**Background**

Workshops with BT40 machining centres own many Morse 2 taper-shank drills, reamers and chuck arbors, which do not fit the spindle. They need a BT40 to Morse 2 adapter, handled by the tool changer like any other holder.

**Goals**

- Drive tang-type Morse 2 tools up to a 23 mm drill in steel: 5 kN thrust and 50 N m, even if the taper slips.
- Keep the nose face within 70 mm of the gauge line, and the nose within 40 mm across, to reach between clamps.
- Weigh no more than 1.25 kg, since the changer also carries the drill.
- Hold socket run-out to the shank within 0.01 mm.
- Run at up to 6,000 rpm without balancing by the user.
- Release the tool with an ordinary drift, with at least 8 mm free behind the tang.
- Resist scoring through years of tool changes.

**Constraints**

- Spindle side, MAS 403 BT40: 7:24 cone, 44.45 mm at the gauge line, 65.4 mm long; flange 63 mm across, from 2 to 27 mm ahead of that line; 60 degree gripper groove centred at 16.6 mm, 10 mm wide at the rim, 53 mm root diameter; two slots for 15.9 mm keys, floors 22.6 mm from the axis.
- Pull stud, supplied by the user: M16 x 2, full thread to 30 mm deep, 15 mm engaged; 17 mm pilot, 23 mm collar; tightened to 50 N m and pulled with up to 12 kN.
- Tool side: 17.78 mm at the mouth, narrowing 0.04995 mm per mm; tang 6.3 mm thick, 13.5 mm wide, ending 75 mm in.
- Drilling and reaming only, among chips and external coolant.
- 1,500 a year, in repeated small lots. Middle price: cost matters, but accuracy comes first.

## Design

## What the drill and the drawbar ask

The standards fix both ends. My freedom lies in how the two tapers sit along one axis, how the tool gets out, the nose, the steel and the route. Positions below are from the gauge line, positive toward the nose.

The Morse taper has a half angle of 1.43 degrees, far below a friction angle of about 6 degrees, so it locks itself. Whether it carries 50 N m alone is less certain. With friction 0.1, 5 kN thrust and a mean radius of 8.15 mm, it grips with 0.1 × 5,000 × 8.15 / (0.025 + 0.1) = 33 N m while the tool is still sliding in. It can grip harder once torque lets it seat deeper, but I don't rely on that. The tang must be able to take the full torque.

## Where the tang and its drift can go

The tang ends 75 mm behind the nose face. The slot that receives it also has to admit the drift. I make it 24 mm long, from 62.5 to 86.5 mm behind the face, which leaves 11.5 mm behind the tang on the slot's centreline. The round end takes 2.3 mm of that at the tang's faces, so 9.2 mm is free there. A 22 mm slot would leave only 7.2 mm. Its position then decides the length of the holder.

| Option | Result | Verdict |
|---|---|---|
| Slot ahead of the flange | its rear end must clear +27 mm, so the nose face is at least 27 + 86.5 = 113.5 mm out | far over 70 mm |
| Nose face at the 70 mm limit | slot runs from +7.5 to -16.5 mm, across the gauge line and into the drive slots | spoils the cone's large end |
| Nose face at 50 mm | slot's rear end is 28.9 mm from the shank's end, so the tap runs out into it | thread and slot collide |
| Nose face at 60 mm | slot runs from -2.5 to -26.5 mm, wholly in the cone | chosen |

The slot's two mouths, with their 1 mm chamfers, take about 420 mm² from roughly 7,200 mm² of seating cone, or 6%. I accept that for a short holder. The drift can only be used with the holder out of the spindle, where the user changes tools anyway.

The drift slot lines up with the two drive slots, so one holding on each side of the body reaches both. The pairs are alike across the axis, so the shape has no built-in unbalance.

## Two holes that meet in the middle

From the nose, the Morse taper runs out at 57.7 mm deep into a 14.9 mm end bore, which goes to 67 mm. The bore gives the grinding wheel somewhere to run out and clears the tool's small end.

From the shank, the M16 thread is full to 30 mm and runs out by 36 mm, a tap lead of three pitches. The 14 mm tap drill hole goes to 45 mm and opens into the drift slot. That leaves 9 mm beyond the tap for chips. A hole stopped short of the slot would leave at most 0.4 mm between the tap's tip and the drill point. The opening also lets quench oil drain.

The drift still has a rear wall to push on, with over 10 mm at each side of the hole. The price is that coolant fed through the stud would run into the slot and reach the spindle's taper, so the holder suits a solid stud and external coolant.

## Walls that carry the load

- **Tang in its slot.** The slot is 6.6 mm wide, 0.15 mm clear on each side of the tang. If the taper slips, the load is 50,000 / 13.5 = 3.7 kN on each wall. Because of the clearance the tang turns until its edges touch, so about 7 mm of edge carries 3,700 / 7 = 530 N per mm at first. How far this marks the tang and the hardened wall has to be tested. Shear through the slotted section is estimated at 12 N/mm².
- **Drive slots.** They are 16.1 mm wide, 0.1 mm clear on each side of a key. The load is 50,000 / (2 × 27.05) = 0.92 kN a flank. The flat wall behind the groove is about 6.3 × 8.8 mm, so the pressure is 17 N/mm², or 33 if a key covers half of it.
- **Nose.** At 32 mm across it has a 7.1 mm wall where the taper starts, just inside the centre seat. Even with no friction, 5 kN wedges the taper with 200 kN over 2,880 mm², or 70 N/mm². The hoop stress there is 70 × (16² + 8.89²) / (16² - 8.89²) = 133 N/mm². A 40 mm nose would add 0.12 kg for strength that isn't needed. A nose as wide as the flange would add 0.6 kg and miss both limits.
- **Stud thread.** An oiled stud at 50 N m gives about 50,000 / (0.125 × 16) = 25 kN of preload. With the 12 kN pull, that is 37 kN over π × 16 × 15 × 0.875 = 660 mm², or 56 N/mm².
- **Stud collar.** The end face is flat from 18.7 to 23.4 mm across, so the 23 mm collar bears on about 141 mm² of it, at 25,000 / 141 = 177 N/mm² of preload.

In a section this thick, the hardened core of 16MnCr5 yields at about 440 N/mm², or 250 in shear. The nose is stressed most: its hoop stress and the taper's pressure together make 133 + 70 = 203 N/mm². The tang's edge contact, the thread's toughness and any swelling of the cone by the stud are left open.

## Hard tapers, tough thread

The tapers must resist scoring, and the stud thread must not be brittle. A through-hardened tool steel gives the thread the same hardness as the cone. A soft, tough steel would let chips mark the tapers. Case-hardening steel 16MnCr5 gives both: a skin 0.8 mm deep at 58 HRC over a tougher core. The shank's end stays solid while the body is carburised, and the pilot and thread are cut afterwards, in metal the carbon hasn't reached. The drift slot's rear end is 2.9 mm from the tap's tip, so its skin stays clear of the thread too. Only then is the body hardened, under nitrogen, which adds no carbon.

## One piece, five kinds of work

At 1,500 a year in lots of one or two hundred, I start from bar. A 65 mm bar clears the 63 mm flange. It wastes about two thirds of the metal, but needs no forging die.

| Piece | Material | Process | What it asks of the shape |
|---|---|---|---|
| Body | 16MnCr5 | turned in two chuckings, without the stud hole | stepped round outline, flat groove root |
| | | slots milled from two sides | round ends; each side cuts the drift slot to half depth |
| | | carburised and cooled slowly | metal between the drift slot and the thread |
| | | stud hole bored and tapped in a third chucking | room beyond the tap |
| | | hardened under nitrogen | fillets of 0.5 to 1 mm at flange, groove and nose; a hole that drains |
| | | blackened | no change of size |
| | | outside, pilot and socket ground | 0.15 mm of stock a side, centre seats, wheel reliefs |

Grinding shapes several details. Both mouths have a 60 degree seat 1.5 mm deep, so the outside can be ground between centres. A 44 mm neck between cone and flange frees the wheel's corner. A 17.6 mm relief, 2 mm wide, does the same behind the 17 mm pilot.

The socket is ground last but one, with the finished cone held in a master socket, so its run-out is set from the face that seats in the spindle. The pilot and end face follow. The slots stay black.

## Setting up in the user's hands

Nothing is bought in and the factory assembles nothing. The user:

1. wipes both tapers;
2. holds the body by its slots and tightens the pull stud to 50 N m;
3. turns the tang in line with the slot and pushes the drill home;
4. measures length and run-out, then loads the magazine.

## Verdict against the brief

| Target | Verdict |
|---|---|
| BT40, stud and Morse 2 interfaces | met in nominal size; tapers to be checked with gauges |
| 5 kN and 50 N m, with taper slip | thrust and key load met, at 203 and 33 N/mm² against a yield of about 440; the tang's edge contact after a slip to be tested |
| Nose face within 70 mm | met, 60 mm |
| Nose within 40 mm | met, 32 mm |
| Mass up to 1.25 kg | met: 133 cm³ × 7.85 g/cm³ = 1.04 kg, specified as 1.1 kg |
| Run-out within 0.01 mm | to be tested; grinding aims at 0.005 mm |
| 6,000 rpm without balancing | to be tested; the shape is symmetrical |
| 8 mm free behind the tang | met: 11.5 mm on the slot's centreline and 11.5 - 2.3 = 9.2 mm at the tang's faces |
| Stud at 50 N m and 12 kN | static stress met, at 56 N/mm² in the thread against about 250 in shear; thread toughness and any swelling of the cone to be tested |
| Resistance to scoring | to be tested; depends on the 58 HRC skin |
| Middle price | not costed; the route above has to be priced for these lots |

The main weak spot is the stud thread. If it came out cased and brittle, the stud could tear out and the spindle throw the holder. Stop-off paste goes on by hand and could miss the thread in any lot, so I cut the thread after carburising instead, at the cost of another chucking and a second heating. That protects it only if the shop keeps to this order and the second heating adds no carbon, so the thread's hardness must be checked on the first lot. The correct holding for each grind also rests with the operator.

Two limits come with the layout. Side loads loosen a Morse taper, so this is no milling holder. Overtightening the stud can swell the cone's small end, where the wall round the pilot is only about 4.4 mm. Whether 50 N m already does so isn't shown, so the cone must be gauged with a stud tightened in it before release.

design.py (build123d, millimetres) builds the pieces and their assembly, and ends with product, the parts list, where each made piece names the folder of its shop programs. Its other words: order: each copy with the way it comes from, and how far; part_of: the larger machine; yearly: how many are made in a year; spec: the ratings, loads, sizes and flows of such a product.

FILE: design.py
from math import atan, copysign, cos, degrees, radians, sin, sqrt, tan

from build123d import *


# The body's axis is z, with 0 at the gauge line and the nose toward +z.
# BT40 shank, MAS 403
GAUGE_D = 44.45
SHANK_L = 65.4
SHANK_SLOPE = 7 / 24 / 2  # a side
CHAMFER = 1

# Relief between the gauge line and the flange
NECK_D = 44
NECK_RAMP = 0.5
NECK_FILLET = 0.5

# BT40 flange and gripper groove
FLANGE_D = 63
FLANGE_BACK = 2
FLANGE_FRONT = 27
GROOVE_AT = 16.6
GROOVE_W = 10
GROOVE_ROOT_D = 53
GROOVE_ANGLE = 60
GROOVE_FILLET = 0.5

# BT40 drive slots, for keys of 15.9
DRIVE_W = 16.1
DRIVE_FLOOR = 22.6
DRIVE_L = 21.5
DRIVE_FILLET = 0.5
SLOT_CHAMFER = 0.8

# BT40 pull stud seat; depths from the shank's end
PILOT_D = 17
PILOT_DEPTH = 9
RELIEF_D = 17.6
RELIEF_W = 2
THREAD_D = 16
THREAD_PITCH = 2
THREAD_DEPTH = 30  # of full thread
TAP_LEAD = 3 * THREAD_PITCH  # the thread runs out over this length
TAP_DRILL_DEPTH = 45  # it opens into the drift slot
DRILL_POINT = 140

# Seats for the grinder's centres, in the mouths of the pilot and the socket
CENTRE_ANGLE = 60
CENTRE_DEPTH = 1.5

# Nose
GAUGE_L = 60
NOSE_D = 32
NOSE_FILLET = 1
NOSE_CHAMFER = 0.5

# Morse 2 socket, DIN 228; depths from the nose's face
MORSE_D = 17.78
MORSE_SLOPE = 0.04995 / 2  # a side
MORSE_END_D = 14.9
MORSE_DEPTH = 67

# Morse 2 drift slot, for a tang of 6.3
DRIFT_W = 6.6
DRIFT_L = 24
DRIFT_DEPTH = 62.5  # from the nose's face to the slot's near end
TANG_W = 13.5

# A 23 mm drill in steel, and the spindle's drawbar; N and N mm
DRILL_THRUST = 5000
DRILL_TORQUE = 50000
DRAWBAR_PULL = 12000

FLARE = 2  # how far a chamfer's cut runs on past its edge

FLANGE_R = FLANGE_D / 2
TAP_DRILL_D = THREAD_D - THREAD_PITCH
TAP_DEPTH = THREAD_DEPTH + TAP_LEAD
CENTRE_SLOPE = tan(radians(CENTRE_ANGLE / 2))
SOCKET_R = MORSE_D / 2 - CENTRE_DEPTH * MORSE_SLOPE  # where the centre seat meets the taper
GROOVE_ROOT_W = GROOVE_W - (FLANGE_D - GROOVE_ROOT_D) * tan(radians(GROOVE_ANGLE / 2))
MORSE_L = (MORSE_D - MORSE_END_D) / 2 / MORSE_SLOPE  # where the taper runs out into the end bore
DRIVE_CENTRE = FLANGE_BACK + DRIVE_L - DRIVE_W / 2  # of the slot's round end
DRIFT_CENTRE = GAUGE_L - DRIFT_DEPTH - DRIFT_L / 2
# Heights at which the drive slot's chamfers start, on the flange's back land and on its front land
BACK_RIM = sqrt(FLANGE_R**2 - (DRIVE_W / 2 + SLOT_CHAMFER) ** 2) - SLOT_CHAMFER
FRONT_RIM = FLANGE_R - CHAMFER


def shank_r(z):
    return GAUGE_D / 2 + z * SHANK_SLOPE


def point_l(d):
    """Length of a drill's point."""
    return d / 2 / tan(radians(DRILL_POINT / 2))


def outline():
    """Half section of the solid body: x is the radius, y runs along the axis."""
    with BuildSketch() as section:
        Polygon(
            (0, -SHANK_L), (shank_r(-SHANK_L), -SHANK_L), (GAUGE_D / 2, 0),
            (NECK_D / 2, NECK_RAMP), (NECK_D / 2, FLANGE_BACK),
            (FLANGE_R, FLANGE_BACK), (FLANGE_R, GROOVE_AT - GROOVE_W / 2),
            (GROOVE_ROOT_D / 2, GROOVE_AT - GROOVE_ROOT_W / 2), (GROOVE_ROOT_D / 2, GROOVE_AT + GROOVE_ROOT_W / 2),
            (FLANGE_R, GROOVE_AT + GROOVE_W / 2), (FLANGE_R, FLANGE_FRONT),
            (NOSE_D / 2, FLANGE_FRONT), (NOSE_D / 2, GAUGE_L), (0, GAUGE_L), align=None)

        def corner(r, z):
            return section.vertices().sort_by_distance((r, z))[0]

        chamfer([corner(shank_r(-SHANK_L), -SHANK_L), corner(FLANGE_R, FLANGE_BACK), corner(FLANGE_R, FLANGE_FRONT)], CHAMFER)
        chamfer(corner(NOSE_D / 2, GAUGE_L), NOSE_CHAMFER)
        fillet(corner(NECK_D / 2, FLANGE_BACK), NECK_FILLET)
        fillet([corner(GROOVE_ROOT_D / 2, GROOVE_AT + side * GROOVE_ROOT_W / 2) for side in (-1, 1)], GROOVE_FILLET)
        fillet(corner(NOSE_D / 2, FLANGE_FRONT), NOSE_FILLET)
    return section.sketch


def drive_slot():
    """The room of the drive slot on the +x side, with its chamfers."""
    half = DRIVE_W / 2
    with BuildPart() as slot:
        with BuildSketch(Plane.YZ.offset(DRIVE_FLOOR)):
            with BuildLine():
                mouth = (half + FLARE, FLANGE_BACK + SLOT_CHAMFER - FLARE)
                Polyline((0, mouth[1]), mouth, (half, FLANGE_BACK + SLOT_CHAMFER), (half, DRIVE_CENTRE))
                mirror(about=Plane.YZ)
                CenterArc((0, DRIVE_CENTRE), half, 0, 180)
            make_face()
        extrude(amount=FLANGE_R - DRIVE_FLOOR + FLARE)
        fillet(slot.edges().group_by(Axis.X)[0].filter_by(Axis.Y, reverse=True), DRIVE_FILLET)

        # Chamfered rims: straight on the flange's back land, round on its front land
        with BuildSketch():
            Polygon((BACK_RIM, -half), (BACK_RIM + FLARE, -half - FLARE),
                    (BACK_RIM + FLARE, half + FLARE), (BACK_RIM, half), align=None)
        extrude(amount=GROOVE_AT)
        with Locations(Plane.YZ.offset(FRONT_RIM) * Pos(0, DRIVE_CENTRE)):
            Cone(half, half + FLARE, FLARE, align=(Align.CENTER, Align.CENTER, Align.MIN))
    return slot.part


def drift_chamfer():
    """The chamfer round the drift slot's mouth on the +x side; it follows the cone."""
    with BuildPart() as mouth:
        for rise in (-FLARE, FLARE):
            height = shank_r(DRIFT_CENTRE) - CHAMFER + rise
            with BuildSketch(Plane((height, 0, DRIFT_CENTRE), x_dir=(SHANK_SLOPE, 0, 1), z_dir=(1, 0, -SHANK_SLOPE))):
                SlotCenterToCenter((DRIFT_L - DRIFT_W) * sqrt(1 + SHANK_SLOPE**2), DRIFT_W + 2 * rise)
        loft()
    return mouth.part


def make_body():
    with BuildPart() as body:
        with BuildSketch(Plane.XZ):
            add(outline())
        revolve(axis=Axis.Z)

        # Pull stud seat: centre seat, pilot, grinding relief, M16 thread and its tap drill hole
        with BuildSketch(Plane.XZ):
            with Locations((0, -SHANK_L)):
                Polygon(
                    (0, 0), (PILOT_D / 2 + CENTRE_DEPTH * CENTRE_SLOPE, 0), (PILOT_D / 2, CENTRE_DEPTH),
                    (PILOT_D / 2, PILOT_DEPTH - RELIEF_W), (RELIEF_D / 2, PILOT_DEPTH - RELIEF_W),
                    (RELIEF_D / 2, PILOT_DEPTH), (THREAD_D / 2, PILOT_DEPTH), (THREAD_D / 2, TAP_DEPTH),
                    (TAP_DRILL_D / 2, TAP_DEPTH), (TAP_DRILL_D / 2, TAP_DRILL_DEPTH),
                    (0, TAP_DRILL_DEPTH + point_l(TAP_DRILL_D)), align=None)
        revolve(axis=Axis.Z, mode=Mode.SUBTRACT)

        # Morse 2 socket with its centre seat and its end bore
        with BuildSketch(Plane.XZ):
            with Locations((0, GAUGE_L)):
                Polygon(
                    (0, 0), (0, -MORSE_DEPTH - point_l(MORSE_END_D)), (MORSE_END_D / 2, -MORSE_DEPTH),
                    (MORSE_END_D / 2, -MORSE_L), (SOCKET_R, -CENTRE_DEPTH),
                    (SOCKET_R + CENTRE_DEPTH * CENTRE_SLOPE, 0), align=None)
        revolve(axis=Axis.Z, mode=Mode.SUBTRACT)

        # Drift slot, right through
        with BuildSketch(Plane.YZ):
            with Locations((0, DRIFT_CENTRE)):
                SlotOverall(DRIFT_L, DRIFT_W, rotation=90)
        extrude(amount=FLANGE_R, both=True, mode=Mode.SUBTRACT)

        # Two drive slots, in line with the drift slot's two mouths
        with PolarLocations(0, 2):
            add([drive_slot(), drift_chamfer()], mode=Mode.SUBTRACT)
    return body.part


CORNER_R = BACK_RIM + SLOT_CHAMFER
LEAN = atan((CORNER_R - shank_r(CHAMFER - SHANK_L)) / (SHANK_L + FLANGE_BACK))
LIFT = CORNER_R * cos(LEAN) - (FLANGE_BACK + CHAMFER) * sin(LEAN)


def lying(x, y, z):
    return [x * sin(LEAN) - z * cos(LEAN), y, LIFT + x * cos(LEAN) + z * sin(LEAN)]


def torque_on(x, y, z):
    """The drill's torque as two opposed forces: on a slot's wall at this point, and on its twin across the axis."""
    return [{"on": "Body-1", "newtons": round(DRILL_TORQUE / (2 * x)), "way": [0, copysign(1, side * y), 0],
             "at": lying(side * x, side * y, z)} for side in (1, -1)]


if __name__ == "__main__":
    assembly = Compound(children=[
        Location((0, 0, LIFT), (0, degrees(LEAN) - 90, 0)) * make_body(),  # Body-1
    ])

product = {
    "name": "BT40 to Morse 2 adapter",
    "yearly": 1500,
    "pieces": {
        # Ground bright outside and in the pilot and the socket; the slots and the unground bores keep their black oxide
        "Body": {"folder": "body", "material": "case-hardening steel 16MnCr5", "finish": "ground steel",
                 "threads": [{"male": False, "d": THREAD_D, "pitch": THREAD_PITCH,
                              "from": [0, 0, PILOT_DEPTH - SHANK_L], "to": [0, 0, THREAD_DEPTH - SHANK_L]}]},
    },
    "order": [{"put": ["Body-1"]}],
    "part_of": "machining centre",  # an exchangeable tool holder, used with the machine's own pull stud
    "spec": {
        "size": [None, FLANGE_D, None],
        "grams": 1100,
        "mates": [["Body-1", "BT40 holder"], ["Body-1", "BT40 stud seat"], ["Body-1", "MT2 socket"]],
        # The spindle's cone bears the thrust and the pull. The torque comes in by the keys and, if the taper slips, leaves by the tang.
        "loads": [{"on": "Body-1", "newtons": DRILL_THRUST, "way": [cos(LEAN), 0, -sin(LEAN)], "at": lying(0, 0, GAUGE_L)},
                  {"on": "Body-1", "newtons": DRAWBAR_PULL, "way": [cos(LEAN), 0, -sin(LEAN)], "at": lying(0, 0, PILOT_DEPTH - SHANK_L)},
                  *torque_on((DRIVE_FLOOR + FLANGE_R) / 2, DRIVE_W / 2, (FLANGE_BACK + GROOVE_AT - GROOVE_W / 2) / 2),
                  *torque_on(TANG_W / 2, -DRIFT_W / 2, DRIFT_CENTRE)],
    },
}
